We need a one-litre round-bottom flask in the range. University and contract labs boil, reflux and distil in them every day, and they keep asking us for one that goes with the joints, clips and mantles they already own. Plan on 20,000 a year. It's an everyday item at a middle price: cost matters, but a flask that breaks under vacuum costs us the customer. It must hold a full litre below the neck, weigh under 300 g empty, and let people watch the liquid. It sees full vacuum, anything from a dry-ice bath at about -80 °C up to 250 °C, steam sterilising, and the usual solvents and acids.

It has to match the ISO 4797 litre size, because mantles and cork rings are made for it: bulb 131 mm, overall height 210 mm, each within 3 mm. The opening takes standard 29/32 cones to ISO 383: 29.2 mm at the mouth, tapering 1 in 10 on the diameter, 32 mm long, give or take 1.5 mm. Size 29 joint clips must fit; they hook under a rim 41.5 mm across, over a 34 mm body. People also hold it by the neck in padded stand clamps, with pads 15 mm tall and about 30 N of squeeze. It gets carried with a litre of dichloromethane in it, about 13 N, and hangs sloping on rotary evaporators half full.

We're a scientific glassworks, so stay within hot glass and grinding. I can pay for one blowing mould for this size, and there are two glass lathes free, so nobody can spend half an hour shaping each neck by hand.

## Design

**What the flask has to survive**

The standard fixes the bulb, the height and the joint. What remains open is the glass, the wall, the way the bulb becomes a neck, and the way a thin vessel carries an accurate joint.

Four loads matter. Full vacuum puts 0.1 N/mm² on the outside. It also pulls the cone into the joint with 0.1 × π × 14.6² = 67 N. A litre of dichloromethane adds 13 N to the flask's own weight. On an evaporator the half-full flask hangs from its mouth and bends everything between mouth and bulb. Thermal shock comes on top, and it argues for thin, even walls.

**Which glass**

Soda-lime glass is cheaper and easier to work, but it expands about 9 millionths per kelvin. Borosilicate glass 3.3 expands 3.3 millionths, so the same sudden temperature difference gives roughly a third of the stress. It also resists the listed solvents and acids and stands 250 °C without softening. I choose borosilicate 3.3 throughout, so that any fused seam has the same expansion on both sides.

**How thick the wall can be**

ISO 4797 asks for at least 1.3 mm, and the mass limit sets the upper end. Bulb, shoulder and neck at 1.8 mm take about 102 cm³ of glass, or 227 g at 2.23 g/cm³; the socket adds about 23 g. The 300 g limit is therefore reached at about 2.2 mm, and a thicker wall takes thermal shock worse. A 1.3 mm target would leave nothing for the unevenness of blowing. I set 1.8 mm.

Under vacuum the sphere carries p·r/2t = 0.1 × 65.5 / 3.6 = 1.8 N/mm² of compression. The sphere is not the worst place, though. Where it passes into the straight slope of the shoulder, the hoop stress doubles to 0.1 × 65.5 / 1.8 = 3.6 N/mm². Where the shoulder starts to curve out into the neck, it is 0.1 × 36.5 / 1.8 × (1 + 36.5/60) = 3.3 N/mm². If the glass at the worse of the two came out at 1.3 mm it would carry 5.0 N/mm², still under the 7 N/mm² I allow for this glass.

**From bulb to neck**

The sphere could run straight up into the neck. It would then meet a 34 mm neck with a turn of 75 degrees, and the inside of an inverted flask would slope only about 14 degrees there, so the last liquid would drain slowly. Instead the sphere ends in a tangent 45 degree cone, which turns into the neck through an outside radius of 30 mm. The inside radius is 31.8 mm about the same centre, so the wall stays at 1.8 mm through the bend.

The cone also adds volume. The inner sphere of 63.7 mm radius holds 1,083 ml; less the 63 ml cap that the cone replaces, plus 104 ml in the cone and its bend, that gives about 1,124 ml below the straight neck.

**Neck width**

A neck as narrow as the socket, about 31 mm, would work with the joint. I make it 34 mm, the same as the collar under the rim. At the same wall its section modulus is π × 16.1² × 1.8 = 1,470 mm³, against about 1,190 mm³ for the narrow one, and the hand has more to hold. The price is that a wider ring bends more when a clamp pinches it. After the blends, 20.1 mm of straight neck remains for the 15 mm pads.

A 40 mm neck would be stiffer still, at 2,060 mm³, but the 41.5 mm rim would stand out from it by only 0.75 mm a side, and a slack clamp could drop the flask. Over 34 mm the clamp has 3.75 mm of rim a side to catch, and the neck's section modulus is still above the waist's 1,360 mm³.

The neck then steps in to a waist of about 31 mm. The step is rounded by 5 mm and 2 mm outside. Its inner face slopes about 53 degrees, so the flask drains when it is upside down.

**Carrying an accurate joint on thin glass**

The socket could be tooled out of the blown neck. That saves a seam, but the grinding needs about 0.3 mm of stock a side, which would leave 1.5 mm of a wall that is uneven to begin with. The rim's glass would also have to be gathered by hand on every flask, and the two lathes have no time for that.

So the socket is a separate blank of heavy tube, fused on at the waist, 178 mm above the bottom. Its finished wall runs from 2.3 mm at the waist to about 2.8 mm under the rim. With the cone pulled in by 67 N and no help from friction, the contact pressure is 67 / (2,760 × 0.05) = 0.49 N/mm². The hoop tension at the thin end is then 0.49 × 13.05 / 2.33 = 2.7 N/mm².

The bore follows ISO 383: 29.2 mm at the mouth plane, 1 in 10, 26.0 mm at the small end. A 0.5 mm lead-in keeps the ground edge from chipping. Between that and the rounded throat, 31.9 mm of taper remains. A cone's 26 mm tip enters with 1.6 mm of play a side and centres itself as it drops. Below the throat the bore opens to 30.4 mm, so the taper alone stops the cone and the grinding tool runs out freely.

**The rim**

Friction holds a greased cone in normal use, but only 0.1 bar of overpressure pushes it out with 6.7 N, too close to a hand's seating push of about 10 N. Hence the clip, and a bead for it: 41.5 mm across over a 34 mm collar, 3.75 mm of ledge a side. The ledge meets the collar in a 2.5 mm radius so that it does not start a crack. The bead is the thickest glass in the flask, about 6.4 mm, and sets the cooling rate in the anneal. A 4 mm bevel on top takes away glass that the clip does not need.

**Making 20,000 a year**

The one mould goes to the bulb, neck and step. A gather is blown while it spins in the split mould, which leaves no mould seam and asks for a pure shape of revolution with generous blends. The waste top is cracked off at the waist.

The socket is rolled from tube on a glass lathe over a plain tapered plug. This works because the bore widens all the way to the mouth, so the plug draws straight out. The accuracy comes later, from grinding.

**Order of work**

There is nothing to bolt together and nothing to buy in except glass.

1. Blow the bulb and neck, and crack off the top.
2. Tool the socket.
3. Chuck both on one axis, fuse them and blow the seam smooth.
4. Anneal the whole flask at about 560 °C and check it for strain.
5. Grind the bore with a diamond cone through the seam, gauge it, leak-test, wash and pack.

Grinding comes last because the fusing heat would distort a finished taper.

**Check against the brief**

- Bulb 131 mm and height 210 mm: met as drawn; blowing and fusing have the 3 mm to work in.
- A litre below the neck: met, about 1,124 ml.
- Under 300 g: met, about 250 g.
- Seeing the liquid: met, clear glass; only the ground bore is frosted.
- Full vacuum: to be tested. The bulb and shoulder stay at or below 3.6 N/mm² before local bending, but the tight curves of the step may carry more.
- -80 to 250 °C and steam: within the glass's range; thermal shock to be tested on finished flasks.
- Solvents and acids: met for the usual ones. Hydrofluoric acid, hot phosphoric acid and hot alkali attack the glass.
- 29/32 joint: met, with 31.9 mm of taper against 32 ± 1.5 mm.
- Size 29 clip: rim and collar sizes met; how the clip sits against the collar radius is to be tested.
- Stand clamp: length met, squeeze to be tested. Two bare jaws on a 15 mm ring of neck would give 0.318 × 30 × 16.1 / 8.1 = 19 N/mm², well over the 7 I allow, so the pads must spread the load. Before release the stress has to be worked out with the pads' real contact and the help of the glass above and below that ring; if it still exceeds 7, the neck needs a thicker wall.
- Carrying a litre of dichloromethane: the 15.5 N total hangs from clamp or clip, never from the taper alone. To be tested in the clamp.
- Evaporator, half full: to be tested. 9 N at 112.5 mm over a 1,360 mm³ waist gives only 0.7 N/mm², but the step's local bending and the vacuum come on top.
- One mould: met. Time on two lathes: to be tested. Cost: not costed.

Two weak spots stay. In a slack clamp the flask still slips until the bead lands on the jaws, and the glass takes that knock. I will not release the flask until the rim has survived such a slip with a full litre in it. And pouring a full litre takes a second hand under the bulb.

design.py (build123d, millimetres) builds the pieces and their assembly, and ends with product, the parts list, where each made piece names the folder of its shop programs. Its other words: bodies: what moves as one, the first standing still; order: each copy with the way it comes from, and how far; stands: false if it is held, hung or bolted down; carries: the load of its use; yearly: how many are made in a year; spec: the ratings, loads, sizes and flows of such a product.

FILE: design.py
"""Round-bottom flask, 1000 ml: one piece of glass, a blown bulb and neck with an NS 29/32 ground socket fused on."""
from math import cos, hypot, radians, sin, tan

from build123d import *


GLASS = "borosilicate glass 3.3"
HEIGHT = 210
WALL = 1.8  # of bulb and neck

# Bulb and neck: a sphere, a tangent cone, a straight neck and a step in to the waist
BULB_D = 131
SHOULDER_ANGLE = 45  # from the axis
BLEND_R = 30  # shoulder into neck
NECK_D = 34  # as the collar, so that the bead catches a slack clamp
STEP_H = 3
STEP_R = 5
WAIST_D = 30.6  # at the small end of the bore
WAIST_R = 2

# Bore: NS 29/32 socket (ISO 383)
MOUTH_D = 29.2  # ground to a taper plug gauge
GROUND_L = 32
TAPER = 1 / 10  # on the diameter
LEAD_IN = 0.5  # chamfer at the mouth
RUN_OUT = 1  # under the small end, where the bore opens into the neck
THROAT_R = 1.8

# Socket, outside
COLLAR_D = 34  # under the bead
COLLAR_R = 2.5
BEAD_D = 41.5  # takes a size 29 joint clip
BEAD_H = 7
BEAD_BEVEL = 4
BEAD_R = 1.2
LEDGE_DROP = 1  # of the bead's underside, from its edge to the collar

BULB_R = BULB_D / 2
NECK_R = NECK_D / 2
SLANT = radians(SHOULDER_ANGLE)
WAIST_Z = HEIGHT - GROUND_L  # the socket is fused on here, before the flask is annealed and ground
THROAT_Z = WAIST_Z - RUN_OUT


def bore_r(z):
    return (MOUTH_D - TAPER * (HEIGHT - z)) / 2


def bulb_arc(r):
    """Bottom, equator and shoulder of a sphere about the bulb's centre."""
    return [(0, BULB_R - r), (r, BULB_R), (r * cos(SLANT), BULB_R + r * sin(SLANT))]


def neck_foot(shoulder, r):
    """Where the cone from the shoulder meets a neck of radius r."""
    return r, shoulder[1] + (shoulder[0] - r) / tan(SLANT)


# Half outlines as (r, z) or (r, z, corner radius), from the bottom up
BULB_OUTSIDE = bulb_arc(BULB_R)
BULB_INSIDE = bulb_arc(BULB_R - WALL)
NECK_OUTSIDE = [
    (*neck_foot(BULB_OUTSIDE[-1], NECK_R), BLEND_R),
    (NECK_R, WAIST_Z - STEP_H, STEP_R),
    (WAIST_D / 2, WAIST_Z, WAIST_R),
]
NECK_INSIDE = [
    (*neck_foot(BULB_INSIDE[-1], NECK_R - WALL), BLEND_R + WALL),
    (NECK_R - WALL, THROAT_Z - STEP_H, STEP_R - WALL),
    (bore_r(THROAT_Z), THROAT_Z, THROAT_R),
]
SOCKET_OUTSIDE = [
    (COLLAR_D / 2, HEIGHT - BEAD_H - LEDGE_DROP, COLLAR_R),
    (BEAD_D / 2, HEIGHT - BEAD_H, BEAD_R),
    (BEAD_D / 2, HEIGHT - BEAD_BEVEL, BEAD_R),
    (BEAD_D / 2 - BEAD_BEVEL, HEIGHT, BEAD_R),
]
SOCKET_INSIDE = [
    (bore_r(HEIGHT - LEAD_IN), HEIGHT - LEAD_IN),
    (MOUTH_D / 2 + LEAD_IN, HEIGHT),
]


def make_body():
    corners = NECK_OUTSIDE + SOCKET_OUTSIDE + SOCKET_INSIDE[::-1] + NECK_INSIDE[::-1]
    with BuildPart() as body:
        with BuildSketch(Plane.XZ) as section:
            with BuildLine():
                ThreePointArc(*BULB_OUTSIDE)
                Polyline(BULB_OUTSIDE[-1], *[corner[:2] for corner in corners], BULB_INSIDE[-1])
                ThreePointArc(*BULB_INSIDE)
                Line(BULB_INSIDE[0], BULB_OUTSIDE[0])
            make_face()
            for r, z, radius in (corner for corner in corners if len(corner) == 3):
                fillet(section.vertices().sort_by_distance((r, z))[0], radius)
        revolve(axis=Axis.Z)
    return body.part


if __name__ == "__main__":
    assembly = Compound(children=[
        Location((0, 0, 0)) * make_body(),  # Body-1
    ])

GRIP_Z = 164  # hand or clamp, on the straight neck
NECK_GRIP = [NECK_R, 0, GRIP_Z]
BULB_GRIP = [BULB_R, 0, BULB_R]
BEAD_GRIP = [BEAD_D / 2, 0, HEIGHT - BEAD_H]
MOUTH = [0, 0, HEIGHT]
EMPTY_N = 2.5
WATER_N = 9.8  # one litre
SOLVENT_N = 13  # one litre of dichloromethane
SEAT_N = 10  # the hand's push on a greased cone; at friction 0.1 the same pull frees it

# Pouring a litre of water: tilt against the moment about the neck grip in N mm; it runs out from 70 degrees.
# One hand holds the neck as the pivot, and the other lifts the bulb against this moment.
POUR_MOMENT = [(0, 0), (25, 490), (50, 890), (70, 1060), (90, 570), (110, 250), (150, 95)]
POUR_ARM = hypot(BULB_R, GRIP_Z - BULB_R)  # from the pivot to the hand under the bulb

product = {
    "name": "Round-bottom flask, 1000 ml, NS 29/32",
    "yearly": 20000,
    "pieces": {
        "Body": {"folder": "body", "material": GLASS, "finish": "clear"},  # grinding leaves the socket's bore frosted
    },
    "bodies": {"flask": ["Body-1"]},
    "order": [{"put": ["Body-1"]}],
    "stands": False,  # it is held by a neck clamp, a cork ring or a heating mantle
    "carries": [{"on": ["Body-1"], "newtons": SOLVENT_N}],
    "spec": {
        "size": [BULB_D, BULB_D, HEIGHT],
        "grams": 250,
        "mates": [["Body-1", "NS 29/32 socket"]],
        "wetted": ["Body-1"],
        "meets": ["water", "ethanol", "acetone", "dichloromethane", "hydrochloric acid", "autoclave"],
        "range_c": [-80, 250],
        "celsius": [-80, 250],
        "loads": [{"in": "Body-1", "bar": -1}],  # full vacuum
        "acts": [  # ring, clamp, cone and clip are sold separately; clamp or clip carries the flask, never the taper alone
            {"act": "lift", "mate": "cork ring", "from": 0, "to": 100, "grip": "Body-1", "at": NECK_GRIP,
             "by": ["weight"], "curve": [[0, 0], [1, EMPTY_N], [100, EMPTY_N]], "source": "worked"},
            {"act": "clamp the neck", "mate": "stand clamp", "from": 0, "to": 5, "hold": "Body-1", "at": NECK_GRIP,
             "by": ["cork pads of the clamp"], "curve": [[0, 0], [4, 0], [5, 30]], "source": "estimated"},
            {"act": "ground joint in", "mate": "NS 29/32 cone", "from": 0, "to": GROUND_L, "hold": "Body-1", "at": MOUTH,
             "by": ["taper", "grease"], "curve": [[0, 0], [GROUND_L - 0.5, 0], [GROUND_L - 0.1, 2.2], [GROUND_L, SEAT_N]], "source": "worked"},
            {"act": "twist the cone to spread its grease", "mate": "greased cone", "from": 0, "to": 90, "hold": "Body-1", "at": MOUTH,
             "by": ["grease"], "curve": [[0, 0], [2, 280], [10, 220], [90, 220]], "source": "worked"},
            {"act": "clip on", "mate": "joint clip 29", "from": 0, "to": 20, "hold": "Body-1", "at": BEAD_GRIP,
             "by": ["arms of the clip"], "curve": [[0, 0], [8, 15], [14, 0], [17, -4], [20, 0]], "source": "estimated"},
            {"act": "clip off", "mate": "joint clip 29", "from": 20, "to": 0, "hold": "Body-1", "at": BEAD_GRIP,
             "by": ["arms of the clip"], "curve": [[20, 0], [17, 12], [14, 0], [8, -4], [0, 0]], "source": "estimated"},
            {"act": "ground joint out", "mate": "NS 29/32 cone", "from": GROUND_L, "to": 0, "hold": "Body-1", "at": MOUTH,
             "by": ["taper", "grease"], "curve": [[GROUND_L, SEAT_N], [GROUND_L - 0.1, 2], [GROUND_L - 1, 0], [0, 0]], "source": "worked"},
            {"act": "carry it full", "mate": "cork ring", "from": 0, "to": 100, "grip": "Body-1", "at": NECK_GRIP,
             "by": ["weight", "liquid"], "curve": [[0, 0], [1, EMPTY_N + WATER_N], [100, EMPTY_N + WATER_N]], "source": "worked"},
            {"act": "pour", "mate": "beaker", "from": 0, "to": 150, "grip": "Body-1", "at": BULB_GRIP, "hold": "Body-1",
             "by": ["weight", "liquid"], "curve": [[tilt, round(moment / POUR_ARM, 1)] for tilt, moment in POUR_MOMENT], "source": "worked"},
        ],
    },
}
